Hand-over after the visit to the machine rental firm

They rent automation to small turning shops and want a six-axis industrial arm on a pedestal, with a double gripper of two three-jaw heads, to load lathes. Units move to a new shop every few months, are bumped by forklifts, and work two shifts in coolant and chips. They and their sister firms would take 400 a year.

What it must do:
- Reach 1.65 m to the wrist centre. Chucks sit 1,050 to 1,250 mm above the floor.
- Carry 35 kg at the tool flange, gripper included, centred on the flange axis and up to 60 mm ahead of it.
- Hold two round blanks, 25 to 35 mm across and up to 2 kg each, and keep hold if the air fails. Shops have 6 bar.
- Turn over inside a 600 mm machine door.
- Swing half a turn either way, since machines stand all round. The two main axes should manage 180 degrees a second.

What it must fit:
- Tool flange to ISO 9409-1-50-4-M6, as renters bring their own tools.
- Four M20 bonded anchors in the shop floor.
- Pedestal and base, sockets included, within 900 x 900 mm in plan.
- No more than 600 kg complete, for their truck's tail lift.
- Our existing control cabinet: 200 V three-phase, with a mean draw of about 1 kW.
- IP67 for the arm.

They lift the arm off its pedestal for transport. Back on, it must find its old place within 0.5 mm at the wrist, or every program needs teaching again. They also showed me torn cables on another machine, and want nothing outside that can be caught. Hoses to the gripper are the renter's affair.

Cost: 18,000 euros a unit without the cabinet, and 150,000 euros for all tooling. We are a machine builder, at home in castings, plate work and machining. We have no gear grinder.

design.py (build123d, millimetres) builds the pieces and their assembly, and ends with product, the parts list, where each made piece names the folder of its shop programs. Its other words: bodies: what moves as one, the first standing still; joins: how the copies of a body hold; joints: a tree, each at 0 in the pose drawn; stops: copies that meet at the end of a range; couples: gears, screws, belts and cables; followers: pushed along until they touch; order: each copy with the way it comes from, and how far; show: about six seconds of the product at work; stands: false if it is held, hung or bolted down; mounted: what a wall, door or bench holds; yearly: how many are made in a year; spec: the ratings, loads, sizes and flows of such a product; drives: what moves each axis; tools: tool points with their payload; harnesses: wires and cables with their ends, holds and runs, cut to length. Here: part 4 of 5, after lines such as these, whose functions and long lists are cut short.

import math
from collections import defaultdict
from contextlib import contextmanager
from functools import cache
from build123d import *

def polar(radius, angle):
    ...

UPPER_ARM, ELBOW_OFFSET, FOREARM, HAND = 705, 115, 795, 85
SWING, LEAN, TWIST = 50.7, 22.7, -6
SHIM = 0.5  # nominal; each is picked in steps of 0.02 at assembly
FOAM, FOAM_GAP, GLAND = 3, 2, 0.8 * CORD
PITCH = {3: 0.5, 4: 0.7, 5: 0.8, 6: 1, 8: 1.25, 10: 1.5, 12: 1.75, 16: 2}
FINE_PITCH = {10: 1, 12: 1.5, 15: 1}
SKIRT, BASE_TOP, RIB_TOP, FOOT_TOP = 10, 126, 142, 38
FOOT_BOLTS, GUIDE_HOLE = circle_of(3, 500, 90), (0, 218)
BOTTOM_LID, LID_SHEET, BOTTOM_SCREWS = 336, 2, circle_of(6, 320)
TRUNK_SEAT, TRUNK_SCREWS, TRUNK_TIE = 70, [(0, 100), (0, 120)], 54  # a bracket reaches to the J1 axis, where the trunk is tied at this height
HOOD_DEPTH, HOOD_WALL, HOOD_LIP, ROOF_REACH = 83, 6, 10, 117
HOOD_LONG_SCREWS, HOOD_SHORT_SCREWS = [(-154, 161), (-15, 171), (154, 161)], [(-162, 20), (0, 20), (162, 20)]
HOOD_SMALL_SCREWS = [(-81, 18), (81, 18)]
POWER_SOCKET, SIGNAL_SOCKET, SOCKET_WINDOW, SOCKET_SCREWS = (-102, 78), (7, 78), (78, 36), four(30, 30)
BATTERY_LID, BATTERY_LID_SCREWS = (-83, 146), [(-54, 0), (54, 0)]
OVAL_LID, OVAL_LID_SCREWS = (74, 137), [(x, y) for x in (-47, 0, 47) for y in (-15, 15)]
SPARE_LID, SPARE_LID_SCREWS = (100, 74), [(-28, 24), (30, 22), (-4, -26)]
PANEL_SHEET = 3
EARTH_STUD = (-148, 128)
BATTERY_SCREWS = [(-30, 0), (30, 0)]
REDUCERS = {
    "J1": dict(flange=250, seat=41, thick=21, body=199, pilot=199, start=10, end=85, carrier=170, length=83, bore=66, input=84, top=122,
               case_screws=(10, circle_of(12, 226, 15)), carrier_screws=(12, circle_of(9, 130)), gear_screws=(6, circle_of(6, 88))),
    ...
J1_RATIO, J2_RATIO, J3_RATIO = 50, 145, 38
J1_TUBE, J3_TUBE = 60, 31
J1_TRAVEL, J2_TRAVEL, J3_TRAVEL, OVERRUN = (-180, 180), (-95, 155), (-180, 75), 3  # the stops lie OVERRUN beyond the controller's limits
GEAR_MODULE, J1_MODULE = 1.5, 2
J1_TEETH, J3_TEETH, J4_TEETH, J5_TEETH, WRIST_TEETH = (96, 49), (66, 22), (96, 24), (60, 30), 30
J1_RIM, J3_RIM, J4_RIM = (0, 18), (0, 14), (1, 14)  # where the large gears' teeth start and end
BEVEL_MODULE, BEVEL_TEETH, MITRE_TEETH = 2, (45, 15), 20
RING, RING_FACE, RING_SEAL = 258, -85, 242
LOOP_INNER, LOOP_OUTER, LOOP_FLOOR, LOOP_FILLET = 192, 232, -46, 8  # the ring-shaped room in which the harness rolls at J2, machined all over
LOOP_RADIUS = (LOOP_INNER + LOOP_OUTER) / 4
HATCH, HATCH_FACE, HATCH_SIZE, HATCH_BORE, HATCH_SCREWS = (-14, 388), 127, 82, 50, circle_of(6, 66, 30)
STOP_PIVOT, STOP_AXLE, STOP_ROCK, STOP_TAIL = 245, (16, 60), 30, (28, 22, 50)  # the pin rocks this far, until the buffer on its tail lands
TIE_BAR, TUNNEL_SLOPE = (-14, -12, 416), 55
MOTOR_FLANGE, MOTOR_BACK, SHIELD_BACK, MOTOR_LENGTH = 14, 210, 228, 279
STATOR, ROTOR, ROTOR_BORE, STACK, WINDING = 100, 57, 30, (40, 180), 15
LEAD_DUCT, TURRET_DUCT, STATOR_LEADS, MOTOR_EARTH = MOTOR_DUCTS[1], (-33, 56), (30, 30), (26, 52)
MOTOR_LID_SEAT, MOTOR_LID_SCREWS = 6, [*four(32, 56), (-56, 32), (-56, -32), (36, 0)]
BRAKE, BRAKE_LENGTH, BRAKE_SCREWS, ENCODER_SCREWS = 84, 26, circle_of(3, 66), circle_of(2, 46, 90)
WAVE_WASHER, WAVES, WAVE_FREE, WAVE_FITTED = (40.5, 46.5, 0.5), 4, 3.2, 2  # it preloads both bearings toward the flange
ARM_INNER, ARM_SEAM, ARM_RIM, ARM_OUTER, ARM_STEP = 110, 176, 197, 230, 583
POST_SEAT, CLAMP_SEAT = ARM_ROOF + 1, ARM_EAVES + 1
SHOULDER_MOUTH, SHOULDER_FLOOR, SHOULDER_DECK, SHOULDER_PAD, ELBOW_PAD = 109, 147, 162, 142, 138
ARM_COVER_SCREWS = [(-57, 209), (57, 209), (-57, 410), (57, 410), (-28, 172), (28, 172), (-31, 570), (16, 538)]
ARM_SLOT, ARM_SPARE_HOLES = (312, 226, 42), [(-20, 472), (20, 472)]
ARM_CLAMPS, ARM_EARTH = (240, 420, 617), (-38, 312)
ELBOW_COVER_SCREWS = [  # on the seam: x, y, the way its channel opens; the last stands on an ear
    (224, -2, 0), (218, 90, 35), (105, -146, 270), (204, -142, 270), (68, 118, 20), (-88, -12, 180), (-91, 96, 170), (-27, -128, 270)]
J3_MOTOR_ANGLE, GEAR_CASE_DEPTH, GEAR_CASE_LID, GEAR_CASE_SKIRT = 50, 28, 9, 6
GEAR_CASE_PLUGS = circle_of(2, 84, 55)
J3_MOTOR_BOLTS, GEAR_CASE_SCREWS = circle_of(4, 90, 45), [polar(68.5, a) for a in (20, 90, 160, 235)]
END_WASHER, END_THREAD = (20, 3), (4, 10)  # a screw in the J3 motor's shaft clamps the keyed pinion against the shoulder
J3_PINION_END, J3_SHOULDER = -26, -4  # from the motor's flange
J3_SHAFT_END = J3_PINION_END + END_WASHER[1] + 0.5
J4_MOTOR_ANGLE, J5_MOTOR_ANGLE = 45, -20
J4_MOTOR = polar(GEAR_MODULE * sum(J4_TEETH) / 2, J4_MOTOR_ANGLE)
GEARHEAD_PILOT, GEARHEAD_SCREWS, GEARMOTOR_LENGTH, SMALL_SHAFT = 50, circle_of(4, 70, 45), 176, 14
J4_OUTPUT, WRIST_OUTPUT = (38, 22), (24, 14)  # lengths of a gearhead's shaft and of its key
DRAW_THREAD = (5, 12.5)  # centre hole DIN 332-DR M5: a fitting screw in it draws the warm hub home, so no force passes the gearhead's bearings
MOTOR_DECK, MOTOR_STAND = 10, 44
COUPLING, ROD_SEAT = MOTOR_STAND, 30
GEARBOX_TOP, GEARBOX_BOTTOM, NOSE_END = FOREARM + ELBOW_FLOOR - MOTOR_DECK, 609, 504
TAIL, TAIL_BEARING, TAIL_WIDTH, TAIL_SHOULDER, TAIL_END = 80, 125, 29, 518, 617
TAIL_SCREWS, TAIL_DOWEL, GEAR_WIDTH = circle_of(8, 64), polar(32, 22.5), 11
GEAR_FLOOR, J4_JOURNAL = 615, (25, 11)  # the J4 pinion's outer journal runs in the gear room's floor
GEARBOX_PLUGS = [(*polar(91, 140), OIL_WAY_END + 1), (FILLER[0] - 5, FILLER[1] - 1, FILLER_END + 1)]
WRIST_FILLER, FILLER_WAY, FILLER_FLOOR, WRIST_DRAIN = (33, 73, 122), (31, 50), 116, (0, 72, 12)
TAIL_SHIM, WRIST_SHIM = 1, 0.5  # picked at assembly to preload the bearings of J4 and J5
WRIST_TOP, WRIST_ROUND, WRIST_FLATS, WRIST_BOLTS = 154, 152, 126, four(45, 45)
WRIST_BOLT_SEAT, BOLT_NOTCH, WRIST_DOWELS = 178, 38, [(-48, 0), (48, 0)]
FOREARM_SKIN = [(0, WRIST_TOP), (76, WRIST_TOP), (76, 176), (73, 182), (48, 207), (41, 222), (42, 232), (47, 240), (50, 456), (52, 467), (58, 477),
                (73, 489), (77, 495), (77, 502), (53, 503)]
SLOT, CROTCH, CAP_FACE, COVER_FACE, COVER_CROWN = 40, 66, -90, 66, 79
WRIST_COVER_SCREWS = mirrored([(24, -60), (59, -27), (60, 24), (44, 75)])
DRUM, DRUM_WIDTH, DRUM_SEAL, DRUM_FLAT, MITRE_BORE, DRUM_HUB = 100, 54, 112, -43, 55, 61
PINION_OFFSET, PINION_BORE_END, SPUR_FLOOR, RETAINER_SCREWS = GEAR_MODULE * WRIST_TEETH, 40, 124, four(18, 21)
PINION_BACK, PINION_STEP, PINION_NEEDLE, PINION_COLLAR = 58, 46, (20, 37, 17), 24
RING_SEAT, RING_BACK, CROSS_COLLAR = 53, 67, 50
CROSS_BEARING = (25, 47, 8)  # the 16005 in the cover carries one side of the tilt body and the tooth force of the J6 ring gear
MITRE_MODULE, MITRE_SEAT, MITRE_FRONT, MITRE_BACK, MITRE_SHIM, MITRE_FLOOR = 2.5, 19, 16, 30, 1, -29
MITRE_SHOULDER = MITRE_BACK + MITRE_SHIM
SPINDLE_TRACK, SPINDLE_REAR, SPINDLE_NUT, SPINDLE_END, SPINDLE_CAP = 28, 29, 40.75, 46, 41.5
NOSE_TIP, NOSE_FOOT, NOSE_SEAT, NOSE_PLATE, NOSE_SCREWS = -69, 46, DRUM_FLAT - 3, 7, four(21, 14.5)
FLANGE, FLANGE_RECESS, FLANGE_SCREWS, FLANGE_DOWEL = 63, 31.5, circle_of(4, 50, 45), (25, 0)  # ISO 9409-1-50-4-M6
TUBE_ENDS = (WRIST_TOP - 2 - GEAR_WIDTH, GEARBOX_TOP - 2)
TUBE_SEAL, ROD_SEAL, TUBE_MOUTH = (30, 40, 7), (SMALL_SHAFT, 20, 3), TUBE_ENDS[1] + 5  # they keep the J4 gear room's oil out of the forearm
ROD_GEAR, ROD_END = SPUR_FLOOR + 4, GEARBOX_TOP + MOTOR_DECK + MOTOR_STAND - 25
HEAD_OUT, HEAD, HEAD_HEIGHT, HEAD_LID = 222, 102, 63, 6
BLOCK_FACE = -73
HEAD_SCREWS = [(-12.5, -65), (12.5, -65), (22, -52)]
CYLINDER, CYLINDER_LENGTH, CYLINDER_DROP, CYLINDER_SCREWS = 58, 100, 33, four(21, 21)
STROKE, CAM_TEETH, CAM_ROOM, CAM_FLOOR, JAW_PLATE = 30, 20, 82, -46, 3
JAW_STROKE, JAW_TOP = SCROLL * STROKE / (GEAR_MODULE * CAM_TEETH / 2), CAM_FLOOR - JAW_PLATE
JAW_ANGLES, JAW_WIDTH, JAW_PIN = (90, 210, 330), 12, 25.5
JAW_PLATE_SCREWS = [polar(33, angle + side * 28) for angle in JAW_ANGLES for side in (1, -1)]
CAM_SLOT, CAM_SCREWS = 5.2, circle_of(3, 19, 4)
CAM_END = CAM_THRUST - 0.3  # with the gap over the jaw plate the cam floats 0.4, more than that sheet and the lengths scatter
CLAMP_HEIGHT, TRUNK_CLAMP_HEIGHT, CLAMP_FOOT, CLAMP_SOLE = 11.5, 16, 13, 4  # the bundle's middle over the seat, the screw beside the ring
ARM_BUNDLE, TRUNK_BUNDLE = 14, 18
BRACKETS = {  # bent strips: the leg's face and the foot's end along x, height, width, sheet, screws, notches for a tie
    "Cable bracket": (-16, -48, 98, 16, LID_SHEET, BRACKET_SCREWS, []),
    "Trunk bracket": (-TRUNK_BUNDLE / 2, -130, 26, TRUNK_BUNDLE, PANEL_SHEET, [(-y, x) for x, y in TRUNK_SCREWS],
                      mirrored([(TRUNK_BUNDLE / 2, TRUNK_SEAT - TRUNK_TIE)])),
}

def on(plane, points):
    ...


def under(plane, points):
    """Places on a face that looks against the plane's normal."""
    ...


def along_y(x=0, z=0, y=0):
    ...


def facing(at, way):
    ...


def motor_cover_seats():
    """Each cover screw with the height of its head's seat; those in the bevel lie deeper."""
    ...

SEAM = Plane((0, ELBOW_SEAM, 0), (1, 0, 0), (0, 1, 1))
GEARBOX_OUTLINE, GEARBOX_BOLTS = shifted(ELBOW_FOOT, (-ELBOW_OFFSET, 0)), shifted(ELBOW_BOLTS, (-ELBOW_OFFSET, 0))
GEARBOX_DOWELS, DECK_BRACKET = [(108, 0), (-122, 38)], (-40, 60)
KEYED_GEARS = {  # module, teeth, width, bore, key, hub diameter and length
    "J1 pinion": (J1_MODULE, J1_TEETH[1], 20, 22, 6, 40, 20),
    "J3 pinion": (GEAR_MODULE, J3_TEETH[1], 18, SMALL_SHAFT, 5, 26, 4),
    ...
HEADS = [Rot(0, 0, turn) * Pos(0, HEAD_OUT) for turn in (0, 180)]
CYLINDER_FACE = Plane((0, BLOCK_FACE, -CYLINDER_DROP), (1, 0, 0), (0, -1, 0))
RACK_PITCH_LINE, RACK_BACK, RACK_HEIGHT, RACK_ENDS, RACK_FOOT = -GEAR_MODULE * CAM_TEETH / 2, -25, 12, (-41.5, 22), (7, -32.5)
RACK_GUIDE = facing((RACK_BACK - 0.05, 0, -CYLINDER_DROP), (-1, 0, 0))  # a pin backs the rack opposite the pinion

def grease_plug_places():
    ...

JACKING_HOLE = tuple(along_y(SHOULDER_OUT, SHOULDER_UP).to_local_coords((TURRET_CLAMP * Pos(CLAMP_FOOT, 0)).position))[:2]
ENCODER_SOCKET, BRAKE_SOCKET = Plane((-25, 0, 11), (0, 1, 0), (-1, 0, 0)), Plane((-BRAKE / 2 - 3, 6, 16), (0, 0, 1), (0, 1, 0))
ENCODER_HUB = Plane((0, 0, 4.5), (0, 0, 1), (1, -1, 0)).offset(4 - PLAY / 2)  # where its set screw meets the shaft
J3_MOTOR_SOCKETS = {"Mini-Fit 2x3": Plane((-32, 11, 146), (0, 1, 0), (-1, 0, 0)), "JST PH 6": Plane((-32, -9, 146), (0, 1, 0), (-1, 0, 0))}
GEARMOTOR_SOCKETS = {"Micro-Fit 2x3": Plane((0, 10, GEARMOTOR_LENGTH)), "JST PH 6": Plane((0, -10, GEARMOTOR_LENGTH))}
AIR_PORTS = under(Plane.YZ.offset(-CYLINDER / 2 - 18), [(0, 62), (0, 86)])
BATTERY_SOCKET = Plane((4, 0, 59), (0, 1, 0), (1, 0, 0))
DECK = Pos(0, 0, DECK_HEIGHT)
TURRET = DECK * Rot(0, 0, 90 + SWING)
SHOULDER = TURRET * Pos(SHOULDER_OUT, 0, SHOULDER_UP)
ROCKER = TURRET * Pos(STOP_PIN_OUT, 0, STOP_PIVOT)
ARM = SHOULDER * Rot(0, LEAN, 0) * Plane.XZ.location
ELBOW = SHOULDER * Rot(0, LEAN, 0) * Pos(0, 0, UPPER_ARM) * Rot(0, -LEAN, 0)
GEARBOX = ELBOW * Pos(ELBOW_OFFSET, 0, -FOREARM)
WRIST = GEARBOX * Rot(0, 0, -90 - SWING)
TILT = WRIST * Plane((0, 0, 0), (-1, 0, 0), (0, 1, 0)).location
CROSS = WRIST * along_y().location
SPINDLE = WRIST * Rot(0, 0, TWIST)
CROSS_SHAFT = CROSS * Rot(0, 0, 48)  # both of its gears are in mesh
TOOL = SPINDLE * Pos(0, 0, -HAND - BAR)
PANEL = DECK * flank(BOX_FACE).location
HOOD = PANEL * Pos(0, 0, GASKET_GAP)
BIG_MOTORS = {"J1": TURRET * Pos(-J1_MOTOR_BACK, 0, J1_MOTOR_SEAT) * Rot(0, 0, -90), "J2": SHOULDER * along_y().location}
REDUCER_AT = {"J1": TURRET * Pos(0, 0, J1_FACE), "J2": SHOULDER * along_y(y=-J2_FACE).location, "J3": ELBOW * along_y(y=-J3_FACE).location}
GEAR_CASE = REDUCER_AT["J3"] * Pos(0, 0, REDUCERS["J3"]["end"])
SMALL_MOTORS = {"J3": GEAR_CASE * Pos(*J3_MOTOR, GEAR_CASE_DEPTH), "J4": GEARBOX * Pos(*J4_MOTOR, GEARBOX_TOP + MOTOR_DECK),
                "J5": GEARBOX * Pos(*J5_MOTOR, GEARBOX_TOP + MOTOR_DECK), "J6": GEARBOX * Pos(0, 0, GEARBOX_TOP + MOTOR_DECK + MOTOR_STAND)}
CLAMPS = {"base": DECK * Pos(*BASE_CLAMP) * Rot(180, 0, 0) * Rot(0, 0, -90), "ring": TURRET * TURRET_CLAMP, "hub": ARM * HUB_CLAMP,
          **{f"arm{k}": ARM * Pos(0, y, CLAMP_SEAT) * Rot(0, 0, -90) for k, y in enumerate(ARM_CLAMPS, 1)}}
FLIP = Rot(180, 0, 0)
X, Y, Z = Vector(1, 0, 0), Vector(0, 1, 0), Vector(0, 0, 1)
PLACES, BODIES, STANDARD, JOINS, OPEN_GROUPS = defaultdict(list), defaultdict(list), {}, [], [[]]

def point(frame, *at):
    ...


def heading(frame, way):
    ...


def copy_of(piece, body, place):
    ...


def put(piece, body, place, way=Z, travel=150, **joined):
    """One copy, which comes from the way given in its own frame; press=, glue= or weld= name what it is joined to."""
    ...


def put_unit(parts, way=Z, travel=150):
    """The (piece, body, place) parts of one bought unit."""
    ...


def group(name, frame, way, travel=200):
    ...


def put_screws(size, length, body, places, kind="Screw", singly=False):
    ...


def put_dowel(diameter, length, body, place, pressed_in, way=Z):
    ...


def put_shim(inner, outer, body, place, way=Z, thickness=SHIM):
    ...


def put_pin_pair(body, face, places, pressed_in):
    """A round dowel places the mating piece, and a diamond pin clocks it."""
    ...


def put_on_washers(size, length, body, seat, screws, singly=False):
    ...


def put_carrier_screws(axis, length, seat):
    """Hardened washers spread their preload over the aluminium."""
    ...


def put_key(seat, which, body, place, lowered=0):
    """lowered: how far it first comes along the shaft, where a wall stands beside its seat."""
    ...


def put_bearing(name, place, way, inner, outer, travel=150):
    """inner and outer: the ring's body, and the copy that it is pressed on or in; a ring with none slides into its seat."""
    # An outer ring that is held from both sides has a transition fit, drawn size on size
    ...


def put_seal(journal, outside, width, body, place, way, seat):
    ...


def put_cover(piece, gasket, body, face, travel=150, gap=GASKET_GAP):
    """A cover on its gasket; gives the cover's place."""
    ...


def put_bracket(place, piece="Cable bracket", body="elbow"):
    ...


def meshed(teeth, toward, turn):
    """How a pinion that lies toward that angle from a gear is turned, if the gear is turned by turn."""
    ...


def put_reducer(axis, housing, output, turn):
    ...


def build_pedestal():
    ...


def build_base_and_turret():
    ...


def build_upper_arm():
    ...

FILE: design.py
def build_forearm():
    gearbox, shafts = put("J4 gearbox", "elbow", GEARBOX), WRIST * Rot(0, 0, 90)
    put_bearing("32016", WRIST * Pos(0, 0, TAIL_SHOULDER), -Z, ("forearm", "Forearm-1"), ("elbow", gearbox))
    put_seal(100, TAIL_BEARING, 12, "elbow", WRIST * Pos(0, 0, NOSE_END + 1), -Z, gearbox)
    put_bearing("6905", GEARBOX * Pos(*J4_MOTOR, GEAR_FLOOR - 9), Z, ("J4 drive", None), ("elbow", gearbox))
    for x, y, z in GEARBOX_PLUGS:
        put("Oil plug", "elbow", GEARBOX * Pos(x, y, z) * FLIP, travel=30)
    with group("forearm", WRIST, -Z):
        forearm = put("Forearm", "forearm", WRIST)
        put("Seal sleeve", "forearm", WRIST * Pos(0, 0, FOREARM_SKIN[-1][1]), press=forearm)
    put_bearing("32016", WRIST * Pos(0, 0, TAIL_END - TAIL_SHIM - TAIL_WIDTH), Z, ("forearm", forearm), ("elbow", gearbox))
    put("Tail shim", "forearm", WRIST * Pos(0, 0, TAIL_END - TAIL_SHIM))
    tube = put("Drive tube", "J5 tube", shafts, travel=520)
    put_bearing("6005", WRIST * Pos(0, 0, TAIL_END - 15), Z, ("J5 tube", tube), ("forearm", forearm))
    put_bearing("6005", WRIST * Pos(0, 0, WRIST_TOP), -Z, ("J5 tube", tube), ("forearm", None))
    put("Tube spacer", "J5 tube", WRIST, press=tube)
    put_dowel(6, 16, "forearm", WRIST * Pos(*TAIL_DOWEL, TAIL_END - 10), forearm)
    gear = put("J4 gear", "forearm", WRIST * Pos(0, 0, TAIL_END))
    put_screws(6, 20, "forearm", on(WRIST * Pos(0, 0, TAIL_END + 7.5), TAIL_SCREWS))
    put_seal(*TUBE_SEAL, "forearm", WRIST * Pos(0, 0, TAIL_END + J4_RIM[1] - 1 - TUBE_SEAL[2]), Z, gear)
    for k, (piece, z, way) in enumerate((("J5 gear", TUBE_ENDS[1] - GEAR_WIDTH, Z), ("Tube gear", TUBE_ENDS[0], -Z))):
        put_key(tube, k, "J5 tube", shafts, way.Z * 30)
        put(piece, "J5 tube", shafts * Pos(0, 0, z), way, press=tube)
    with group("drive rod", WRIST, -Z, 560):
        rod = put("Drive rod", "J6 rod", shafts)
        put_key(rod, 0, "J6 rod", shafts)
        put("Plain gear", "J6 rod", shafts * Pos(0, 0, ROD_GEAR), -Z, press=rod)
    put_seal(*ROD_SEAL, "J5 tube", WRIST * Pos(0, 0, TUBE_MOUTH - ROD_SEAL[2]), Z, tube)  # over a sleeve that covers the keyseat
    put_key(rod, 1, "J6 rod", shafts)
    put_pin_pair("elbow", GEARBOX * Pos(0, 0, GEARBOX_TOP), GEARBOX_DOWELS, gearbox)
    put("Motor deck", "elbow", GEARBOX * Pos(0, 0, GEARBOX_TOP))


def put_wrist_motors():
    """Each goes in from above with its pinion, and comes out so once the elbow cover is off."""
    roll = -90 - SWING
    put("Motor stand", "elbow", GEARBOX * Pos(0, 0, GEARBOX_TOP + MOTOR_DECK), travel=300)
    for axis, kind, body, turn, screws, piece, z in (
            ("J4", "J4 gearmotor", "J4 drive", meshed(J4_TEETH, J4_MOTOR_ANGLE, roll), 16, "J4 pinion", -39),
            ("J5", "Wrist gearmotor", "J5 drive", meshed(J5_TEETH, J5_MOTOR_ANGLE, roll + 90), 16, "Plain gear", -23),
            ("J6", "Wrist gearmotor", "J6 rod", roll + 90, 60, "Coupling", -COUPLING - 6)):
        place = SMALL_MOTORS[axis]
        with group(f"{axis} motor", place, Z, 320):
            _, output = put_unit([(kind, "elbow", place), (f"{kind} output", body, place * Rot(0, 0, turn))])
            put(piece, body, place * Rot(0, 0, turn) * Pos(0, 0, z), -Z, press=output)
        put_screws(5, screws, "elbow", on(place * Pos(0, 0, 8), GEARHEAD_SCREWS))


def build_elbow():
    with group("elbow", ELBOW, Y, 60):
        build_forearm()
        put("Elbow housing", "elbow", ELBOW, travel=260)
        put_screws(8, 35, "elbow", under(GEARBOX * Pos(0, 0, GEARBOX_TOP - 11), GEARBOX_BOLTS))
        put_reducer("J3", "elbow", "upper arm", LEAN)
        put_seal(J3_TUBE - 1, 40, 7, "J3 input", REDUCER_AT["J3"] * Pos(0, 0, REDUCERS["J3"]["top"] + 4), Z, "J3 centre gear-1")
        with group("J3 gear case", GEAR_CASE, Z, 260):
            put("J3 cable tube", "elbow", REDUCER_AT["J3"], press=put("J3 gear case", "elbow", GEAR_CASE))
            put_bracket(GEAR_CASE * Pos(0, 0, GEAR_CASE_DEPTH))
            for plug in on(GEAR_CASE * Pos(0, 0, GEAR_CASE_DEPTH), GEAR_CASE_PLUGS):
                put("Grease plug", "elbow", plug, travel=30)
        put_screws(5, 35, "elbow", on(GEAR_CASE * Pos(0, 0, GEAR_CASE_DEPTH), GEAR_CASE_SCREWS))
        put_bracket(GEARBOX * Pos(*DECK_BRACKET, GEARBOX_TOP + MOTOR_DECK))
        place = SMALL_MOTORS["J3"]
        spun = place * Rot(0, 0, meshed(J3_TEETH, -J3_MOTOR_ANGLE, 0))
        with group("J3 motor", place, Z):
            put_unit([("J3 motor", "elbow", place), ("J3 motor rotor", "J3 rotor", spun)])
            pinion = spun * Pos(0, 0, J3_PINION_END)
            put("J3 pinion", "J3 rotor", pinion, -Z)
            put("End washer", "J3 rotor", pinion * Pos(0, 0, END_WASHER[1]) * FLIP)
            put_screws(END_THREAD[0], 10, "J3 rotor", [pinion * FLIP], "Sunk screw")
        put_screws(5, 16, "elbow", on(place * Pos(0, 0, 8), J3_MOTOR_BOLTS))
        put_wrist_motors()
    put_carrier_screws("J3", 35, ARM * Pos(0, UPPER_ARM, ELBOW_PAD - 1))


def build_tilt_body():
    tilt = put("Tilt body", "tilt", TILT)
    put_key(tilt, 0, "tilt", TILT)
    put("Ring gear", "tilt", TILT * FLIP * Pos(0, 0, PINION_OFFSET), press=tilt)
    put_bearing("6205", TILT * Pos(0, 0, -RING_BACK - 15), -Z, ("tilt", tilt), ("forearm", "Wrist housing-1"))
    put_bearing("32905", WRIST * Pos(0, 0, DRUM_FLAT), -Z, ("flange", "Tool flange-1"), ("tilt", tilt))
    put_bearing("30202", WRIST * Pos(0, 0, SPINDLE_REAR), Z, ("flange", None), ("tilt", tilt))
    put("Nose plate", "tilt", WRIST * Pos(0, 0, NOSE_SEAT), -Z)


def put_along(piece, body, place, *moves):
    """Its way out, as moves in the wrist's frame."""
    name = copy_of(piece, body, place)
    OPEN_GROUPS[-1].append({"put": [name], "path": [heading(WRIST, move) for move in moves]})
    return name


def build_j6():
    """The warm mitre gear is held through the open side bore while the spindle passes it; the nut then preloads the two bearings."""
    with group("nose", WRIST, -Z):
        put_seal(SPINDLE_TRACK, 35, 4, "tilt", WRIST * Pos(0, 0, NOSE_TIP + 1), -Z, put("Tilt nose", "tilt", WRIST))
    put_screws(4, 12, "tilt", under(WRIST * Pos(0, 0, DRUM_FLAT - NOSE_PLATE), NOSE_SCREWS))
    mitre = put_along("Mitre gear", "flange", SPINDLE * FLIP, Z * 23, Y * 150)
    with group("spindle", WRIST, -Z):
        flange = put("Tool flange", "flange", SPINDLE)
        put("Mitre shim", "flange", WRIST * Pos(0, 0, -MITRE_SHOULDER))
        put_key(flange, 0, "flange", SPINDLE)
    put_along("Lock nut", "flange", SPINDLE * Pos(0, 0, SPINDLE_NUT), Z * 12, X * 100)
    cap = put_along("Spindle cap", "tilt", WRIST * Pos(0, 0, SPINDLE_CAP + 7) * FLIP, Z * 12, X * 100)
    JOINS.extend([[mitre, flange, "press"], [cap, "Tilt body-1", "press"]])
    with group("cross shaft", CROSS, Z):
        cross = put("Cross shaft", "cross shaft", CROSS_SHAFT)
        put_bearing("F3006", CROSS * Pos(0, 0, CROSS_COLLAR) * FLIP, Z, ("cross shaft", cross), ("tilt", "Tilt body-1"))
        put("Mitre shim", "cross shaft", CROSS * Pos(0, 0, MITRE_BACK), -Z)
        put_key(cross, 1, "cross shaft", CROSS_SHAFT)
        put("Mitre gear", "cross shaft", CROSS_SHAFT, -Z, press=cross)
        put_shim(30, 42, "cross shaft", CROSS * Pos(0, 0, RING_SEAT - SHIM))
        put_key(cross, 0, "cross shaft", CROSS_SHAFT)
        put("Ring gear", "cross shaft", CROSS_SHAFT * Pos(0, 0, PINION_OFFSET), press=cross)


def build_wrist():
    with group("wrist", WRIST, -Z, 80):
        wrist = put("Wrist housing", "forearm", WRIST)
        put_seal(DRUM, DRUM_SEAL, 7, "forearm", CROSS * FLIP * Pos(0, 0, DRUM_WIDTH / 2 - 7), -Z, wrist)
        put_shim(42, 52, "forearm", CROSS * Pos(0, 0, -RING_BACK - 15 - SHIM))
        with group("tilt body", CROSS, Z):
            build_tilt_body()
        put_seal(DRUM, DRUM_SEAL, 7, "forearm", CROSS * Pos(0, 0, DRUM_WIDTH / 2 - 7), Z, wrist)
        build_j6()
        put_bearing("16005", CROSS * Pos(0, 0, RING_BACK), Z, ("cross shaft", "Cross shaft-1"), ("forearm", None))
        put("Wrist shim", "forearm", CROSS * Pos(0, 0, RING_BACK + CROSS_BEARING[2]))
        put("Wrist cover", "forearm", TILT * Pos(0, 0, COVER_FACE))
        put_screws(5, 16, "forearm", on(TILT * Pos(0, 0, COVER_FACE + 4), WRIST_COVER_SCREWS))
        put("End cap", "forearm", CROSS * Pos(0, 0, CAP_FACE), -Z, press=wrist)
        for plug in (WRIST * facing(WRIST_FILLER, Y), TILT * Pos(0, 0, COVER_FACE) * Pos(WRIST_DRAIN)):
            put("Grease plug", "forearm", plug, travel=30)
        pinions = {"J5 pinion": WRIST * Pos(0, -PINION_OFFSET), "J6 pinion": WRIST * Pos(0, PINION_OFFSET) * Rot(0, 0, 180)}
        for body, place in pinions.items():
            with group(body, place, Z):
                spindle = put("Pinion shaft", body, place)
                put_bearing("NA4904", place * Pos(0, 0, PINION_BACK), -Z, (body, spindle), ("forearm", None))
                put_key(spindle, 0, body, place)
                put("Bevel pinion", body, place, -Z, press=spindle)
                put("Needle spacer", "forearm", place * Pos(0, 0, PINION_BACK + PINION_NEEDLE[2]))
                put_shim(17, 24, body, place * Pos(0, 0, SPUR_FLOOR - 12 - SHIM))
                put_bearing("6203", place * Pos(0, 0, SPUR_FLOOR - 12), Z, (body, spindle), ("forearm", wrist))
        put_bearing("6001", WRIST * Pos(0, 0, SPUR_FLOOR - 8), Z, ("J6 rod", None), ("forearm", wrist))
        put("Bearing retainer", "forearm", WRIST * Pos(0, 0, SPUR_FLOOR))
        put_screws(4, 10, "forearm", on(WRIST * Pos(0, 0, SPUR_FLOOR + 3), RETAINER_SCREWS), "Sunk screw")
        for number, ((body, place), seat) in enumerate(zip(pinions.items(), (Pos(0, 0, WRIST_TOP - 2) * FLIP, Pos(0, 0, ROD_GEAR))), 1):
            put_key(f"Pinion shaft-{number}", 1, body, place, 40)
            put("Hub gear", body, place * seat, Z * (-1) ** number, press=f"Pinion shaft-{number}")
        put_pin_pair("forearm", WRIST * Pos(0, 0, WRIST_TOP), WRIST_DOWELS, wrist)
    put_screws(8, 40, "forearm", on(WRIST * Pos(0, 0, WRIST_BOLT_SEAT), WRIST_BOLTS), singly=True)


def close_covers():
    for place in BIG_MOTORS.values():
        cover = put_cover("Motor cover", "Motor gasket", "turret", place * Pos(0, 0, SHIELD_BACK))
        for height in (31, 41):
            put_screws(4, height + 9, "turret", [cover * Pos(x, y, z) for x, y, z in motor_cover_seats() if z == height])
        top = put_cover("Motor lid", "Motor lid gasket", "turret", cover * Pos(0, 0, MOTOR_LENGTH - SHIELD_BACK), 40)
        put_screws(4, 8, "turret", on(top * Pos(0, 0, LID_SHEET), MOTOR_LID_SCREWS), "Button screw")
    hatch = put_cover("Hatch lid", "Hatch gasket", "turret", TURRET * along_y(*HATCH, HATCH_FACE).location, 40)
    put_screws(5, 12, "turret", on(hatch * Pos(0, 0, PANEL_SHEET), HATCH_SCREWS), "Button screw")
    put("Arm gasket", "upper arm", ARM * Pos(0, 0, ARM_SEAM))
    put("Arm cover", "upper arm", ARM)
    put_screws(8, 35, "upper arm", on(ARM * Pos(0, 0, ARM_OUTER - 4), ARM_COVER_SCREWS))
    for place in on(ARM * Pos(0, 0, ARM_OUTER), ARM_SPARE_HOLES):
        put("Blanking plug", "upper arm", place, travel=20, press="Arm cover-1")
    cover = put_cover("Elbow cover", "Elbow gasket", "elbow", ELBOW * SEAM.location, 200)
    put_screws(5, 16, "elbow", on(cover * Pos(0, 0, 8), ELBOW_COVER_SCREWS))
    put("Hood gasket", "ground", PANEL)
    with group("hood", HOOD, Z):
        put("Connector hood", "ground", HOOD)
        for piece, middle in (("Power socket", POWER_SOCKET), ("Signal socket", SIGNAL_SOCKET)):
            put(piece, "ground", HOOD * Pos(*middle, HOOD_DEPTH))
            put_screws(4, 10, "ground", on(HOOD * Pos(*middle, HOOD_DEPTH + 4), SOCKET_SCREWS))
    put_screws(6, 90, "ground", on(HOOD * Pos(0, 0, HOOD_DEPTH - 2), HOOD_LONG_SCREWS))
    put_screws(6, 20, "ground", on(HOOD * Pos(0, 0, HOOD_LIP), HOOD_SHORT_SCREWS))
    put_screws(4, 16, "ground", on(HOOD * Pos(0, 0, HOOD_LIP), HOOD_SMALL_SCREWS))
    put("Battery pack", "ground", PANEL * Pos(*BATTERY_LID))
    put_screws(3, 8, "ground", on(PANEL * Pos(*BATTERY_LID, 3), BATTERY_SCREWS))
    cover = put_cover("Battery lid", "Battery gasket", "ground", HOOD * Pos(*BATTERY_LID, HOOD_DEPTH), gap=FOAM_GAP)
    put_screws(4, 12, "ground", on(cover * Pos(0, 0, PANEL_SHEET), BATTERY_LID_SCREWS))
    for name, middle, screws in (("Oval", OVAL_LID, OVAL_LID_SCREWS), ("Spare", SPARE_LID, SPARE_LID_SCREWS)):
        cover = put_cover(f"{name} lid", f"{name} gasket", "ground", HOOD * Pos(*middle, HOOD_DEPTH))
        put_screws(4, 10, "ground", on(cover * Pos(0, 0, PANEL_SHEET), screws))
    put("Bottom gasket", "ground", DECK * Pos(0, 0, SKIRT - FOAM_GAP), -Z)
    cover = DECK * Pos(0, 0, SKIRT - FOAM_GAP - LID_SHEET)
    put("Bottom lid", "ground", cover, -Z)
    put_screws(5, 12, "ground", under(cover, BOTTOM_SCREWS), "Button screw")

def build_head(side, place):
    with group(f"head {side}", place, -Z):
        head = put("Gripper head", "flange", place)
        for k, angle in enumerate(JAW_ANGLES, 1):
            seat = place * Rot(0, 0, angle) * Pos(JAW_PIN, 0, JAW_TOP)
            put("Jaw pin", f"jaw {side}{k}", seat * Pos(0, 0, -9), press=put("Jaw", f"jaw {side}{k}", seat))
        put("Jaw plate", "flange", place * Pos(0, 0, JAW_TOP))
        put_screws(3, 10, "flange", on(place * Pos(0, 0, CAM_FLOOR), JAW_PLATE_SCREWS), "Sunk screw")
        with group(f"cam {side}", place, Z):
            put("Cam pinion", f"cam {side}", place)
            put("Cam disc", f"cam {side}", place * Pos(0, 0, CAM_FLOOR + 0.1), -Z)
            put_screws(3, 16, f"cam {side}", under(place * Pos(0, 0, CAM_FLOOR + 0.1), CAM_SCREWS), "Sunk screw")
        washer = place * Pos(0, 0, CAM_END) * FLIP
        put("Thrust washer", f"cam {side}", washer)
        put_screws(5, 10, f"cam {side}", [washer * Pos(0, 0, 1.2)])
        put_dowel(8, 26, "flange", place * RACK_GUIDE, head)
        put("Rack", f"rack {side}", place * Pos(0, 0, -CYLINDER_DROP))
        face = place * CYLINDER_FACE.location
        put_unit([("Air cylinder", "flange", face), ("Piston", f"rack {side}", face)])
        put_screws(5, 100, "flange", on(face * Pos(0, 0, CYLINDER_LENGTH - 10), CYLINDER_SCREWS))
        put("Head lid", "flange", place, press=head)
        for plug in grease_plug_places():
            put("Grease plug", "flange", place * plug, travel=30)
    put_screws(5, 50, "flange", under(place * Pos(0, 0, 19 - HEAD_HEIGHT), HEAD_SCREWS))


def build_gripper():
    with group("gripper", TOOL, -Z, 60):
        put_dowel(6, 16, "flange", TOOL * Pos(*FLANGE_DOWEL), put("Gripper bar", "flange", TOOL))
        for side, head in zip("AB", HEADS):
            build_head(side, TOOL * head)
    put_screws(6, 20, "flange", under(TOOL, FLANGE_SCREWS))


build_pedestal()
with group("robot", DECK, Z):
    build_base_and_turret()
    build_upper_arm()
    build_elbow()
    build_wrist()
    close_covers()
put_on_washers(16, 70, "ground", DECK * Pos(0, 0, FOOT_TOP - 1), FOOT_BOLTS, singly=True)
build_gripper()


# ================================================================ wiring
# The cabinet holds the six drives, the brake outputs and the stop circuit, whose contactors cut the drives and the brakes' 24 V.
#   200 V three-phase, a drive an axis   power socket -> J1, J2 (18 A at stall, AWG12), J3 (8.8 A, AWG18), J4, J5, J6 (3 A, 0.5 mm2)
#   protective earth                     power socket -> base, upper arm, and the frame of each motor
#   24 V, a brake output an axis         power socket -> J1, J2 (0.75 A), J3 (0.5 A), J4, J5, J6 (0.3 A)
#   24 V, 0.15 A, for the encoders       signal socket -> measurement board J7, stepped down to 5.1 V, fused 1 A -> J1 ... J6 -> the six encoders
#   an RS-485 pair an axis               each drive -> signal socket -> measurement board J7 -> its own encoder
#   3.6 V for the turn counters          battery pack -> measurement board J8 -> each encoder's battery pins, 60 uA: two years switched off
#   the encoder cables' screens          each encoder's frame pin -> measurement board -> its brass spacers and the earthed base, and the signal socket
# Through J1 and J3 the wires lie loose and greased, so that each twists by itself; at J1 they run straight along the axis from tie to tie.
# Round J2 they roll in a greased braid. The ties and clamps beside J1 and J3 are shut with the joint at the middle of its travel.
# The grippers' air comes from the cell's own valves to the throttle valves on the cylinders; only the hoses' ends are drawn
AXES = ["J1", "J2", "J3", "J4", "J5", "J6"]
MOTOR_WIRES = {"J1": ("AWG12 PTFE", 18, 0.75), "J2": ("AWG12 PTFE", 18, 0.75), "J3": ("AWG18 PTFE", 8.8, 0.5),
               **dict.fromkeys(AXES[3:], ("0.5 mm2 flex", 3, 0.3))}
MOTOR_PINS = {"U": "brown", "V": "black", "W": "grey", "PE": "green-yellow", "brake+": "red", "brake-": "blue"}
LINK_PINS = [("+24V", "red", 0.15), ("GND", "black", 0.15), *((f"{axis}_{line}", colour, 0.03) for axis in AXES for line, colour in (("A", "white"), ("B", "green"))),
             *2 * [("SCREEN", "grey", 0)]]
# The trunk goes in before the upper arm. Its J2 loop is formed and clamped while the arm hangs beside the turret; the rest follows the wrist.
TURRET_BUILT, ARM_SLUNG, WRIST_ON = "Earth screw M5x10-1", "Earth screw M5x10-2", "Screw M8x40-4"


def end_on(copy, by, frame, **more):
    return {"on": copy, "by": by, "at": point(frame), "out": heading(frame, Z), "row": heading(frame, X), **more}


def pins_at(frame, columns, rows, pitch):
    return {str(1 + j + rows * k): point(frame, pitch * (k - (columns - 1) / 2), pitch * (j - (rows - 1) / 2)) for k in range(columns) for j in range(rows)}


def hold(frame, at, along, **how):
    return {"at": point(frame, *at), "along": heading(frame, along), **how}


def led(frame, *points):
    return [point(frame, *at) for at in points]


def covered(cover, *via):
    return {"via": list(via), "cover": cover}


def round_shoulder(y, *angles):
    return led(SHOULDER, *((polar(LOOP_RADIUS, 90 - angle)[0], y, polar(LOOP_RADIUS, 90 - angle)[1]) for angle in angles))


def motor_wires(axis, starts, ends):
    """Three phases, and earth and the brake's pair where six pins are given."""
    size, amps, brake_amps = MOTOR_WIRES[axis]
    return [["PE" if pin == "PE" else f"{axis} {pin}", start, end, f"{'AWG26 flex' if 'brake' in pin else size} {colour}",
             {"P": 0, "b": brake_amps}.get(pin[0], amps)] for (pin, colour), start, end in zip(MOTOR_PINS.items(), starts, ends)]


def pins(end, count, first=1):
    return [f"{end}.{pin}" for pin in range(first, first + count)]


def motor_pins(axis):
    return [*pins(f"{axis} motor", 3), f"{axis} earth.1"] + pins(f"{axis} brake", 2) if axis in BIG_MOTORS else pins(f"{axis} motor", 6)


def encoder_cable(axis):
    """Supply and battery share their return; the screen's drain wire takes the sixth pin at both ends."""
    cores = [("VENC", "red", 0.08), ("GND", "black", 0.08), (f"{axis}_A", "white", 0.03), (f"{axis}_B", "green", 0.03), ("VB", "orange", 0.001), ("SCREEN", "screen", 0)]
    return {"kind": "5x0.08 screened robot cable", "d": 4, "from": f"{axis} port", "to": f"{axis} encoder",
            "cores": [[net, str(k), str(k), *rest] for k, (net, *rest) in enumerate(cores, 1)]}


SOCKET_BACKS = [HOOD * Pos(*middle, HOOD_DEPTH - HOOD_WALL - 4) * FLIP for middle in (POWER_SOCKET, SIGNAL_SOCKET)]
MOTOR_PLUG = Plane((0, 41, SHIELD_BACK + 35), (0, 0, 1), (-1, 0, 0)).location
ENDS = {"power": end_on("Power socket-1", "screw", SOCKET_BACKS[0], pins=pins_at(SOCKET_BACKS[0], 10, 4, 6), amps=20),
        "earth": end_on("Earth screw M5x10-1", "ring M5", PANEL * Plane((*EARTH_STUD, 0), Z, -Y).location),
        "arm earth": end_on("Earth screw M5x10-2", "ring M5", ARM * Plane((*ARM_EARTH, POST_SEAT), Z, -Y).location, after=WRIST_ON),
        **{f"{axis} port": {"board": "Measurement board-1", "ref": axis, "keyed": "by its numbered sleeve and its length"} for axis in AXES}}
HOLDS = {"base": hold(CLAMPS["base"], (0, 0, TRUNK_CLAMP_HEIGHT), X, by="Trunk clamp-1"),
         **{where: hold(CLAMPS[where], (0, 0, CLAMP_HEIGHT), X, by=f"Cable clamp-{k}") for k, where in enumerate(list(CLAMPS)[1:], 1)},
         "box": hold(DECK, (0, -190, 46), Y), "board": hold(PANEL, (72, 92, 36), Y),
         "axis": hold(DECK, (0, 0, TRUNK_TIE), Z, tie="Trunk bracket-1"), "turret": hold(TURRET, (2, *TIE_BAR[1:]), Vector(0, -1, 3).normalized(), tie="Turret-1"),
         "elbow": hold(ELBOW, (-9, 62, 0), Y, tie="Cable bracket-1"), "deck": hold(ELBOW, (65, 60, -52), Z, tie="Cable bracket-2"),
         "wrist": hold(ELBOW, (ELBOW_OFFSET, 45, 25), Z)}
HOLDS["hub"]["after"] = ARM_SLUNG
for where in ("arm1", "arm2", "arm3", "elbow", "deck"):
    HOLDS[where]["after"] = WRIST_ON
RUNS = [
    covered("ties", "power", 215, *led(DECK, (-90, -280, 70)), "box"),
    covered("ties", "board", 170, *led(DECK, (60, -280, 62)), "box"),
    ["power", 135, "earth"],
    ["arm1", 80, "arm earth"],
    *([f"{axis} port", length, "board"] for axis, length in zip(AXES, (100, 90, 80, 80, 85, 90))),
    ["box", 63, "base"],
    ["base", 152, *led(DECK, (0, -75, 28), (0, -35, 20), (0, -9, 30)), "axis"],
    ["axis", TIE_BAR[2] - TRUNK_TIE + 6, *led(DECK, (0, 0, 120), (0, 0, 280)), "turret"],
    covered("tape", "turret", 163, *led(TURRET, (8, -30, 440), (26, -50, 460)), *round_shoulder(-59, -64), "ring"),
    covered("braid", "ring", 685, *round_shoulder(-55, 0, 30, 60, 90, 120, 160), *round_shoulder(-96, 190), *round_shoulder(-138, 160, 130, 100), "hub"),
    covered("tape", "hub", 262, *led(ARM, (50, 93, 137), (16, 105, 150), (-4, 120, 182), (0, 160, 205)), "arm1", 181, "arm2", 198, "arm3"),
    ["arm3", 352, *led(ARM, (0, 690, 194)), *led(ELBOW, (0, -125, 0), (0, -30, 0)), "elbow"],
    covered("tape", "elbow", 225, *led(ELBOW, (0, 102, -35), (35, 88, -88)), "deck", 105, "wrist"),
    covered("sleeve", "turret", 520, *led(TURRET, (0, -10, 448), (-2, 20, 450), (-14, 42, 415), (-30, 35, 366), (-38, 34, 315), (-65, 34, 298)),
            *led(BIG_MOTORS["J1"], (*TURRET_DUCT, 5)), "J1 cap"),
    covered("sleeve", "turret", 600, *led(TURRET, (10, -10, 452), (14, 18, 456), (12, 30, 420), (18, 14, 360), (54, -14, 316), (81, -14, 337), (106, -14, 373)),
            *led(BIG_MOTORS["J2"], (*TURRET_DUCT, 5)), "J2 cap"),
]
HARNESSES = []
for number, (axis, motor) in enumerate(BIG_MOTORS.items(), 1):
    cap, leads = motor * Pos(0, 0, SHIELD_BACK), motor * Pos(*STATOR_LEADS, STACK[1] + WINDING)
    ENDS[f"{axis} motor"] = end_on(f"Brake-{number}", "Mega-Fit 2x2", motor * MOTOR_PLUG, mates=f"{axis} motor leads.plug", fitted_in_place=True)
    ENDS[f"{axis} encoder"] = end_on(f"Encoder-{number}", "JST PH 6", cap * Pos(0, 0, BRAKE_LENGTH) * ENCODER_SOCKET.location, fitted_in_place=True)
    ENDS[f"{axis} brake"] = end_on(f"Brake-{number}", "JST PH 2", cap * BRAKE_SOCKET.location, fitted_in_place=True)
    ENDS[f"{axis} earth"] = end_on(f"Earth screw M4x8-{number}", "ring M4", cap * Plane((*MOTOR_EARTH, 0), Z, (-4, -1, 0)).location, fitted_in_place=True)
    HOLDS[f"{axis} cap"] = hold(cap, (*LEAD_DUCT, 0), Z)
    RUNS += [[f"{axis} cap", 50, f"{axis} motor"], [f"{axis} cap", 62, f"{axis} brake"], [f"{axis} cap", 56, f"{axis} earth"],
             [f"{axis} cap", 100, *led(cap, (-42, 34, 32), (-46, 10, 37)), f"{axis} encoder"]]
    HARNESSES.append({
        "name": f"{axis} motor leads", "after": f"Encoder-{number}",
        "ends": {"plug": end_on(f"Brake-{number}", "Mega-Fit 2x2", motor * MOTOR_PLUG * FLIP, mates=f"Trunk.{axis} motor", fitted_in_place=True),
                 "stator": end_on(f"Stator-{number}", "lead", leads, pins=pins_at(leads, 2, 2, 3.2))},
        "runs": [["stator", 82, *led(cap, (*STATOR_LEADS, 10)), "plug"]],
        "wires": motor_wires(axis, pins("stator", 3), pins("plug", 3))})
for axis, motor, sockets, start, lengths in (
        ("J3", "J3 motor-1", J3_MOTOR_SOCKETS, "elbow", (85, 110)), ("J4", "J4 gearmotor-1", GEARMOTOR_SOCKETS, "wrist", (105, 115)),
        ("J5", "Wrist gearmotor-1", GEARMOTOR_SOCKETS, "wrist", (120, 145)), ("J6", "Wrist gearmotor-2", GEARMOTOR_SOCKETS, "wrist", (100, 130))):
    for end, (kind, mouth), length in zip(("motor", "encoder"), sockets.items(), lengths):
        ENDS[f"{axis} {end}"] = end_on(motor, kind, SMALL_MOTORS[axis] * mouth.location, keyed="by its numbered sleeve and its length", after=WRIST_ON)
        RUNS.append([start, length, f"{axis} {end}"])
HARNESSES += [
    {"name": "Trunk", "after": TURRET_BUILT, "ends": ENDS, "holds": HOLDS, "runs": RUNS,
     "wires": [wire for k, axis in enumerate(AXES) for wire in motor_wires(axis, pins("power", 6, 6 * k + 1), motor_pins(axis))]
     + [["PE", "power.37", "earth.1", "AWG12 green-yellow", 0], ["PE", "power.38", "arm earth.1", "AWG18 PTFE green-yellow", 0]],
     "cables": [encoder_cable(axis) for axis in AXES]},
    {"name": "Cabinet link", "after": WRIST_ON,
     "ends": {"socket": end_on("Signal socket-1", "screw", SOCKET_BACKS[1], pins=pins_at(SOCKET_BACKS[1], 8, 2, 4)), "port": {"board": "Measurement board-1", "ref": "J7"}},
     "runs": [covered("twisted", "socket", 125, "port")],
     "wires": [[net, f"socket.{k}", f"port.{k}", f"AWG26 flex {colour}", amps] for k, (net, colour, amps) in enumerate(LINK_PINS, 1)]},
    {"name": "Battery lead", "after": WRIST_ON,
     "ends": {"pack": end_on("Battery pack-1", "JST PH 2", PANEL * Pos(*BATTERY_LID) * BATTERY_SOCKET.location, after="Battery pack-1"),
              "port": {"board": "Measurement board-1", "ref": "J8"}},
     "runs": [["pack", 140, "port"]], "wires": [["VBAT", "pack.1", "port.1", "AWG24 red", 0.01], ["GND", "pack.2", "port.2", "AWG24 black", 0.01]]},
]
for number, (side, head) in enumerate(zip("AB", HEADS), 1):
    for job, port in zip(("closing", "opening"), AIR_PORTS):
        port = TOOL * head * CYLINDER_FACE.location * port
        supply = {"by": "open", "body": "flange", "at": point(port, 0, 0, 12), "out": heading(port, -Z)}
        HARNESSES.append({"name": f"Air {side} {job}", "ends": {"valve": end_on(f"Air cylinder-{number}", "fitting", port * Pos(0, 0, -10)), "cell": supply},
                          "runs": [["valve", 22, "cell"]], "cables": [{"kind": "PU hose white", "d": 6, "from": "valve", "to": "cell"}]})


# ================================================================ motion
def hinge(name, parent, child, frame, axis=Z, at=(0, 0, 0), **more):
    return {"name": name, "type": "hinge", "on": parent, "moves": child, "at": point(frame, *at), "axis": heading(frame, axis), **more}


def geared(follower, driver, ratio, *between, **more):
    return {"follows": follower, "drive": driver, "ratio": ratio, "between": between, **more}


def from_pose(low, high, posed):
    return [round(low - posed, 1), round(high - posed, 1)]


JOINTS = [  # the controller ends each axis's travel; J1, J2 and J3 have buffered stops behind those limits
    hinge("J1", "ground", "turret", REDUCER_AT["J1"], at=(0, 0, 40), range=from_pose(*J1_TRAVEL, SWING)),
    hinge("J2", "turret", "upper arm", REDUCER_AT["J2"], at=(0, 0, 40), range=from_pose(*J2_TRAVEL, LEAN)),
    hinge("J3", "upper arm", "elbow", REDUCER_AT["J3"], at=(0, 0, 35), range=from_pose(*J3_TRAVEL, 90 - LEAN)),
    hinge("J4", "elbow", "forearm", WRIST, at=(0, 0, 570), range=from_pose(-400, 400, 90 - SWING)),
    hinge("J5", "forearm", "tilt", WRIST, Y, range=[-130, 130]),
    hinge("J6", "tilt", "flange", WRIST, at=(0, 0, -45), range=from_pose(-400, 400, TWIST)),
    hinge("J1 input", "turret", "J1 input", REDUCER_AT["J1"], at=(0, 0, 40)),
    hinge("J1 rotor", "turret", "J1 rotor", BIG_MOTORS["J1"], at=(0, 0, 110)),
    hinge("J2 rotor", "turret", "J2 rotor", BIG_MOTORS["J2"], at=(0, 0, 110)),
    hinge("J3 input", "elbow", "J3 input", REDUCER_AT["J3"], at=(0, 0, 40)),
    hinge("J3 rotor", "elbow", "J3 rotor", SMALL_MOTORS["J3"], at=(0, 0, 50)),
    hinge("J4 drive", "elbow", "J4 drive", SMALL_MOTORS["J4"], at=(0, 0, 20)),
    hinge("J5 drive", "elbow", "J5 drive", SMALL_MOTORS["J5"], at=(0, 0, 20)),
    hinge("J5 tube", "forearm", "J5 tube", WRIST, at=(0, 0, 400)),
    hinge("J6 rod", "forearm", "J6 rod", WRIST, at=(0, 0, 120)),
    hinge("J5 pinion", "forearm", "J5 pinion", WRIST, at=(0, -PINION_OFFSET, 90)),
    hinge("J6 pinion", "forearm", "J6 pinion", WRIST, at=(0, PINION_OFFSET, 90)),
    hinge("cross shaft", "tilt", "cross shaft", CROSS, at=(0, 0, 42)),
    hinge("stop pin", "turret", "stop pin", ROCKER, X, range=[-STOP_ROCK, STOP_ROCK]),
]
COUPLES = [
    geared("J1 input", "J1", J1_RATIO, "J1 reducer input-1", "J1 reducer carrier-1", unit=True),
    geared("J1 rotor", "J1 input", -J1_TEETH[0] / J1_TEETH[1], "J1 pinion-1", "J1 centre gear-1"),
    geared("J2 rotor", "J2", J2_RATIO, "J2 reducer input-1", "J2 reducer carrier-1", unit=True),
    geared("J3 input", "J3", J3_RATIO, "J3 reducer input-1", "J3 reducer carrier-1", unit=True),
    geared("J3 rotor", "J3 input", -J3_TEETH[0] / J3_TEETH[1], "J3 pinion-1", "J3 centre gear-1"),
    geared("J4 drive", "J4", -J4_TEETH[0] / J4_TEETH[1], "J4 pinion-1", "J4 gear-1"),
    # The wrist is coupled: the J5 motor's turn is the sum of a J4 and a J5 share, the J6 motor's of all three; a couple has one driver
    geared("J5 pinion", "J5", BEVEL_TEETH[0] / BEVEL_TEETH[1], "Bevel pinion-1", "Ring gear-1"),
    geared("J5 tube", "J5 pinion", -1, "Tube gear-1", "Hub gear-1"),
    geared("J5 drive", "J5 tube", -J5_TEETH[0] / J5_TEETH[1], "Plain gear-2", "J5 gear-1"),
    geared("cross shaft", "J6", 1, "Mitre gear-2", "Mitre gear-1"),
    geared("J6 pinion", "cross shaft", -BEVEL_TEETH[0] / BEVEL_TEETH[1], "Bevel pinion-2", "Ring gear-2"),
    geared("J6 rod", "J6 pinion", -1, "Plain gear-1", "Hub gear-2"),
]
DRIVES = [  # the motor's torque through its gearing at 0.85, or what the reducer or the teeth bear where that is lower
    {"joint": "J1", "by": ["Stator-1", "Rotor-1"], "rated": 980, "peak": 2450, "speed": 205, "brake": True},
    {"joint": "J2", "by": ["Stator-2", "Rotor-2"], "rated": 1470, "peak": 3600, "speed": 205, "brake": True},
    {"joint": "J3", "by": ["J3 motor-1", "J3 motor rotor-1"], "rated": 570, "peak": 1400, "speed": 260, "brake": True},
    {"joint": "J4", "by": ["J4 gearmotor-1", "J4 gearmotor output-1"], "rated": 100, "peak": 200, "speed": 415, "brake": True},
    {"joint": "J5", "by": ["Wrist gearmotor-1", "Wrist gearmotor output-1"], "rated": 70, "peak": 130, "speed": 415, "brake": True, "with": "J4"},
    {"joint": "J6", "by": ["Wrist gearmotor-2", "Wrist gearmotor output-2"], "rated": 40, "peak": 58, "speed": 880, "brake": True,
     "with": "J4"},  # this motor turns with J5 too
]
FOLLOWERS = [{"joint": "stop pin", "between": ["Stop pin-1", "Base-1"], "pushed": True}]
STOPS = [{"joint": "stop pin", "at": side * STOP_ROCK, "between": ["J1 buffer-1", "Turret-1"]} for side in (-1, 1)]
for axis, (low, high), posed, lug in (("J2", J2_TRAVEL, LEAN, "Turret-1"), ("J3", J3_TRAVEL, 90 - LEAN, "Elbow housing-1")):
    STOPS += [{"joint": axis, "at": at, "between": [f"{axis} buffer-{k}", lug]} for k, at in enumerate(from_pose(low - OVERRUN, high + OVERRUN, posed), 1)]
for number, (side, head) in enumerate(zip("AB", HEADS), 1):
    head = TOOL * head
    JOINTS += [hinge(f"grip {side}", "flange", f"rack {side}", head, Y, (0, BLOCK_FACE, -CYLINDER_DROP), type="slide", range=[-STROKE / 2, STROKE / 2]),
               hinge(f"cam {side}", "flange", f"cam {side}", head, at=(0, 0, -CYLINDER_DROP))]
    COUPLES.append(geared(f"cam {side}", f"grip {side}", -math.degrees(2 / (GEAR_MODULE * CAM_TEETH)), f"Cam pinion-{number}", f"Rack-{number}"))
    DRIVES.append({"joint": f"grip {side}", "by": [f"Air cylinder-{number}", f"Piston-{number}"], "rated": 680, "peak": 750, "speed": 200})
    STOPS += [{"joint": f"grip {side}", "at": end * STROKE / 2, "between": [f"Piston-{number}", f"Air cylinder-{number}"]} for end in (-1, 1)]
    for k, angle in enumerate(JAW_ANGLES, 1):
        spoke = head * Rot(0, 0, angle)
        JOINTS.append(hinge(f"jaw {side}{k}", "flange", f"jaw {side}{k}", spoke, X, (JAW_PIN, 0, JAW_TOP - 8), type="slide"))
        FOLLOWERS.append({"joint": f"jaw {side}{k}", "between": [f"Jaw pin-{3 * (number - 1) + k}", f"Cam disc-{number}"], "pushed": True})

SHOW = [
    {"move": {"J2": 24, "J3": -30, "J5": 5, "grip A": -14.9, "grip B": -14.9}, "seconds": 1.2},
    {"move": {"grip A": 14.9}, "seconds": 0.4},
    {"move": {"J1": -70, "J2": 0, "J3": -72, "J4": -39.3, "J5": 0, "J6": 0}, "seconds": 1.5},
    {"move": {"J1": -110, "J2": 18, "J3": -62, "J5": 46, "grip B": 14.9}, "seconds": 1},
    {"move": {"J6": 180, "grip A": -14.9}, "seconds": 0.9},
    {"move": {"J1": 0, "J2": 0, "J3": 0, "J4": 0, "J5": 0, "J6": 0, "grip A": 0, "grip B": 0}, "seconds": 1.6},
]

# ================================================================ pieces
YELLOW, GREY, STAND, ANODISED = "#bfca5c paint", "#55555a paint", "#6c6760 paint", "#77706b anodised aluminium"
MADE = {
    ("mild steel S235", STAND): ["Floor plate", "Top plate", "Column face", "Column side", "Side gusset", "End gusset", "Upper gusset"],
    ("cast iron", GREY): ["Base"],
    ("ductile iron", YELLOW): ["Turret"],
    ("aluminium A356", GREY): ["Connector hood"],
    ("aluminium A356", YELLOW): ["Motor cover", "Upper arm", "Arm cover", "Elbow housing", "Elbow cover", "J4 gearbox", "Forearm", "Wrist housing", "Wrist cover"],
    ("steel DC01", GREY): ["Oval lid", "Spare lid", "Bottom lid"],
    ("steel DC01", YELLOW): ["Motor lid"],
    ("steel DC01", "blackened steel"): ["Bearing retainer", *BRACKETS],
    ("aluminium 6061-T6", GREY): ["Battery lid"],
    ("aluminium 6061-T6", YELLOW): ["Motor flange", "End shield", "Motor deck", "Hatch lid"],
    ("aluminium 6063-T6", YELLOW): ["Motor housing"],
    ("aluminium 6061-T6", "aluminium"): ["J3 gear case", "Motor stand", "Needle spacer"],
    ("aluminium 6061-T6", ANODISED): ["Gripper bar", "Gripper head", "Head lid"],
    ("steel C45", YELLOW): ["Stop pin"],
    ("steel C45", "blackened steel"): ["J1 cable tube", "J3 cable tube", "Tube spacer", "Drive tube", "Guide sleeve", "Seal sleeve"],
    ("steel C45", "nickel"): ["Tilt body", "Tilt nose"],
    ("alloy steel 42CrMo4", "steel"): ["Motor shaft", "Drive rod", "Pinion shaft", "Cross shaft", *KEYED_GEARS, "J1 centre gear", "J3 centre gear", "J4 gear",
                                       "Coupling", "Cam pinion", "Cam disc", "Rack"],
    ("alloy steel 42CrMo4", "blackened steel"): ["Jaw"],
    ("wear steel 450 HB", "steel"): ["Jaw plate"],
    ("stainless steel 304", "steel"): ["Nose plate"],
    ("case-hardening steel 16MnCr5", "blackened steel"): ["Tool flange"],
    ("rubber NBR", "black rubber"): ["Hood gasket", "Hatch gasket", "Motor gasket", "Motor lid gasket", "Elbow gasket", "Oval gasket", "Spare gasket"],
    ("foam", "black rubber"): ["Arm gasket", "Bottom gasket", "Battery gasket"],
    ("FR4", "green"): ["Measurement board"],
}


def threads(size, points, start, end, male=False, pitches=PITCH):
    return [{"male": male, "d": size, "pitch": pitches[size], "from": [x, y, start], "to": [x, y, end]} for x, y in points]


def unit(name, material, finish, **parts):
    """The parts of a bought unit, each with its grams, or with its grams and threads."""
    return {piece.replace("_", " "): {"bought": name, "material": material, "finish": finish,
                                      **({"grams": facts[0], "threads": facts[1]} if isinstance(facts, tuple) else {"grams": facts})}
            for piece, facts in parts.items()}


def reducer_pieces(axis, name, finish, grams):
    spec = REDUCERS[axis]
    face = spec["seat"] - spec["thick"]
    in_case = {"J1": [], "J2": threads(6, [JACKING_HOLE], face, face + 14), "J3": threads(5, GEAR_CASE_SCREWS, spec["end"], spec["end"] - 10)}
    return unit(name, "bearing steel 100Cr6", finish, **{
        f"{axis} reducer case": (grams[0], in_case[axis]),
        f"{axis} reducer carrier": (grams[1], threads(*spec["carrier_screws"], 0, 21)),
        f"{axis} reducer input": (grams[2], threads(*spec.get("gear_screws", (5, [])), spec["top"], spec["top"] - 11))})


SERVO = "AC servo motor 200 V {} kW, {} N m at stall, to 5000 rpm, with 24 V spring brake and absolute encoder"
PIECES = {
    **{piece: {"folder": piece.lower().replace(" ", "_"), "material": material, "finish": finish} for (material, finish), names in MADE.items() for piece in names},
    **STANDARD,
    "Set screw": {"bought": "ISO4026 M3x3", "finish": "blackened steel"},
    **reducer_pieces("J1", f"hollow cycloidal reducer size 250, {J1_RATIO}:1, 980 N m, with main bearings and seal", GREY, (8200, 8900, 2200)),
    **reducer_pieces("J2", f"cycloidal reducer size 228, {J2_RATIO}:1, 1500 N m, with main bearings, sealed and greased", "steel", (7800, 12200, 1000)),
    **reducer_pieces("J3", f"hollow cycloidal reducer size 183, {J3_RATIO}:1, 600 N m, with main bearings, sealed and greased", YELLOW, (3300, 5000, 600)),
    **unit("frameless AC servo motor 100 x 140, 200 V 2.7 kW, 12 N m at stall, to 5000 rpm", "electrical steel M270-35A", "copper", Stator=6200, Rotor=1950),
    **unit("permanent-magnet holding brake, power-off, 24 V 18 W 18 N m", "steel C45", "blackened steel", Brake=(900, threads(3, ENCODER_SCREWS, BRAKE_LENGTH, BRAKE_LENGTH - 8)), Brake_disc=65),
    **unit("absolute multi-turn encoder 23 bit, RS-485, 5 V, with a 3.6 V backup input", "PBT-GF30", "black plastic", Encoder=45,
           Encoder_disc=(12, [{"male": False, "d": 3, "pitch": PITCH[3], "from": point(ENCODER_HUB.location, 0, 0, 3), "to": point(ENCODER_HUB.location)}])),
    **unit(SERVO.format(1.5, 5.9), "aluminium 6063-T6", "black paint", J3_motor=3700,
           J3_motor_rotor=(1100, threads(END_THREAD[0], [(0, 0)], J3_SHAFT_END, J3_SHAFT_END + END_THREAD[1]))),
    **unit("countersunk shaft end washer {} x {} for M4".format(*END_WASHER), "steel C45", "blackened steel", End_washer=6.5),
    **unit(SERVO.format(0.6, 1.9) + ", planetary gearbox 16:1", "aluminium 6063-T6", "black paint",
           J4_gearmotor=2350, J4_gearmotor_output=(350, threads(DRAW_THREAD[0], [(0, 0)], -J4_OUTPUT[0], DRAW_THREAD[1] - J4_OUTPUT[0]))),
    **unit(SERVO.format(0.6, 1.9) + ", planetary gearbox 10:1", "aluminium 6063-T6", "black paint",
           Wrist_gearmotor=2200, Wrist_gearmotor_output=(330, threads(DRAW_THREAD[0], [(0, 0)], -WRIST_OUTPUT[0], DRAW_THREAD[1] - WRIST_OUTPUT[0]))),
    **unit("bevel gear module 2, 45 teeth, carburised and lapped", "case-hardening steel 16MnCr5", "steel", Ring_gear=380),
    **unit("bevel pinion module 2, 15 teeth, carburised and lapped", "case-hardening steel 16MnCr5", "steel", Bevel_pinion=65),
    **unit(f"mitre gear module {MITRE_MODULE}, 20 teeth, carburised and lapped", "case-hardening steel 16MnCr5", "steel", Mitre_gear=125),
    **unit(f"double-acting air cylinder, bore 40, stroke {STROKE}, 6 bar, with throttles and pilot-operated check valves", "aluminium 6063-T6", ANODISED,
           Air_cylinder=660, Piston=(130, threads(8, [(0, 0)], BLOCK_FACE - RACK_ENDS[0], BLOCK_FACE - RACK_ENDS[0] - 8.5, True))),
    **unit("self-locking slotted nut DIN 981 KM 2, M15 x 1", "steel C45", "steel", Lock_nut=(10, threads(15, [(0, 0)], 0, 5, pitches=FINE_PITCH))),
    **unit(f"ground shim ring {MITRE_SEAT} x 24.5 x {MITRE_SHIM}", "spring steel", "steel", Mitre_shim=1.4),
    **unit("hardened dowel pin ISO 8734 5 x 18", "bearing steel 100Cr6", "steel", Jaw_pin=2.7),
    **unit("polyurethane buffer sleeve 27.2 x 38 x 28, 92 Shore A", "TPU", "black rubber", J1_buffer=17),
    **unit("polyurethane stop buffer 25 x 15, 92 Shore A, with a steel stud M8", "TPU", "black rubber", J2_buffer=(20, threads(8, [(0, 0)], 0, -12, True))),
    **unit("polyurethane stop buffer 20 x 10, 92 Shore A, with a steel stud M6", "TPU", "black rubber", J3_buffer=(10, threads(6, [(0, 0)], 0, -9, True))),
    **unit("heavy-duty panel socket, 40 screw contacts 250 V 20 A, with seal and cap", "aluminium A380", GREY, Power_socket=260),
    **unit("heavy-duty panel socket, 24 signal contacts 50 V 5 A, with seal and cap", "aluminium A380", GREY, Signal_socket=220),
    **unit("encoder backup battery pack, 3 lithium primary cells, 3.6 V 7.2 Ah, fused, with socket", "ABS", "black plastic", Battery_pack=70),
    **unit("nickel-plated brass spacer 3.2 x 6 x 6", "brass C360", "nickel", Board_spacer=1),
    **unit(f"hinged nylon cable clamp {ARM_BUNDLE}", "PA6", "black plastic", Cable_clamp=6),
    **unit(f"hinged nylon cable clamp {TRUNK_BUNDLE}", "PA6", "black plastic", Trunk_clamp=8),
    **unit("screw plug DIN 908 M12 x 1.5 with sealing ring", "steel C45", YELLOW, Oil_plug=(15, threads(12, [(0, 0)], 0, -12, True, FINE_PITCH))),
    **unit("screw plug DIN 908 M10 x 1 with sealing ring", "steel C45", "steel", Grease_plug=(7, threads(10, [(0, 0)], 0, -8, True, FINE_PITCH))),
    **unit(f"axial lip seal {LOOP_OUTER} x {RING_SEAL} x 7", "rubber NBR", "black rubber", Shoulder_seal=22),
    **unit("blanking plug for an 8 mm hole", "rubber EPDM", "black rubber", Blanking_plug=0.5),
    **unit(f"shim ring DIN 988 {TAIL} x 100 x {TAIL_SHIM}", "spring steel", "steel", Tail_shim=22),
    **unit(f"shim ring DIN 988 37 x 47 x {WRIST_SHIM}", "spring steel", "steel", Wrist_shim=2.6),
    **unit("hardened washer 5.3 x 15 x 1.2", "spring steel", "blackened steel", Thrust_washer=1.5),
    "Wave washer": {"bought": f"wave washer for a 47 mm bearing, {WAVE_WASHER[2]} thick, {WAVES} waves, {WAVE_FREE} high when free, 135 N at {WAVE_FITTED}",
                    "material": "spring steel", "finish": "blackened steel", "grams": 1.6, "flexible": True},
    **unit("end cap seal VK 65 x 5", "rubber NBR", YELLOW, End_cap=20),
    **unit("end cap seal VK 35 x 7", "rubber NBR", "black rubber", Spindle_cap=8),
}
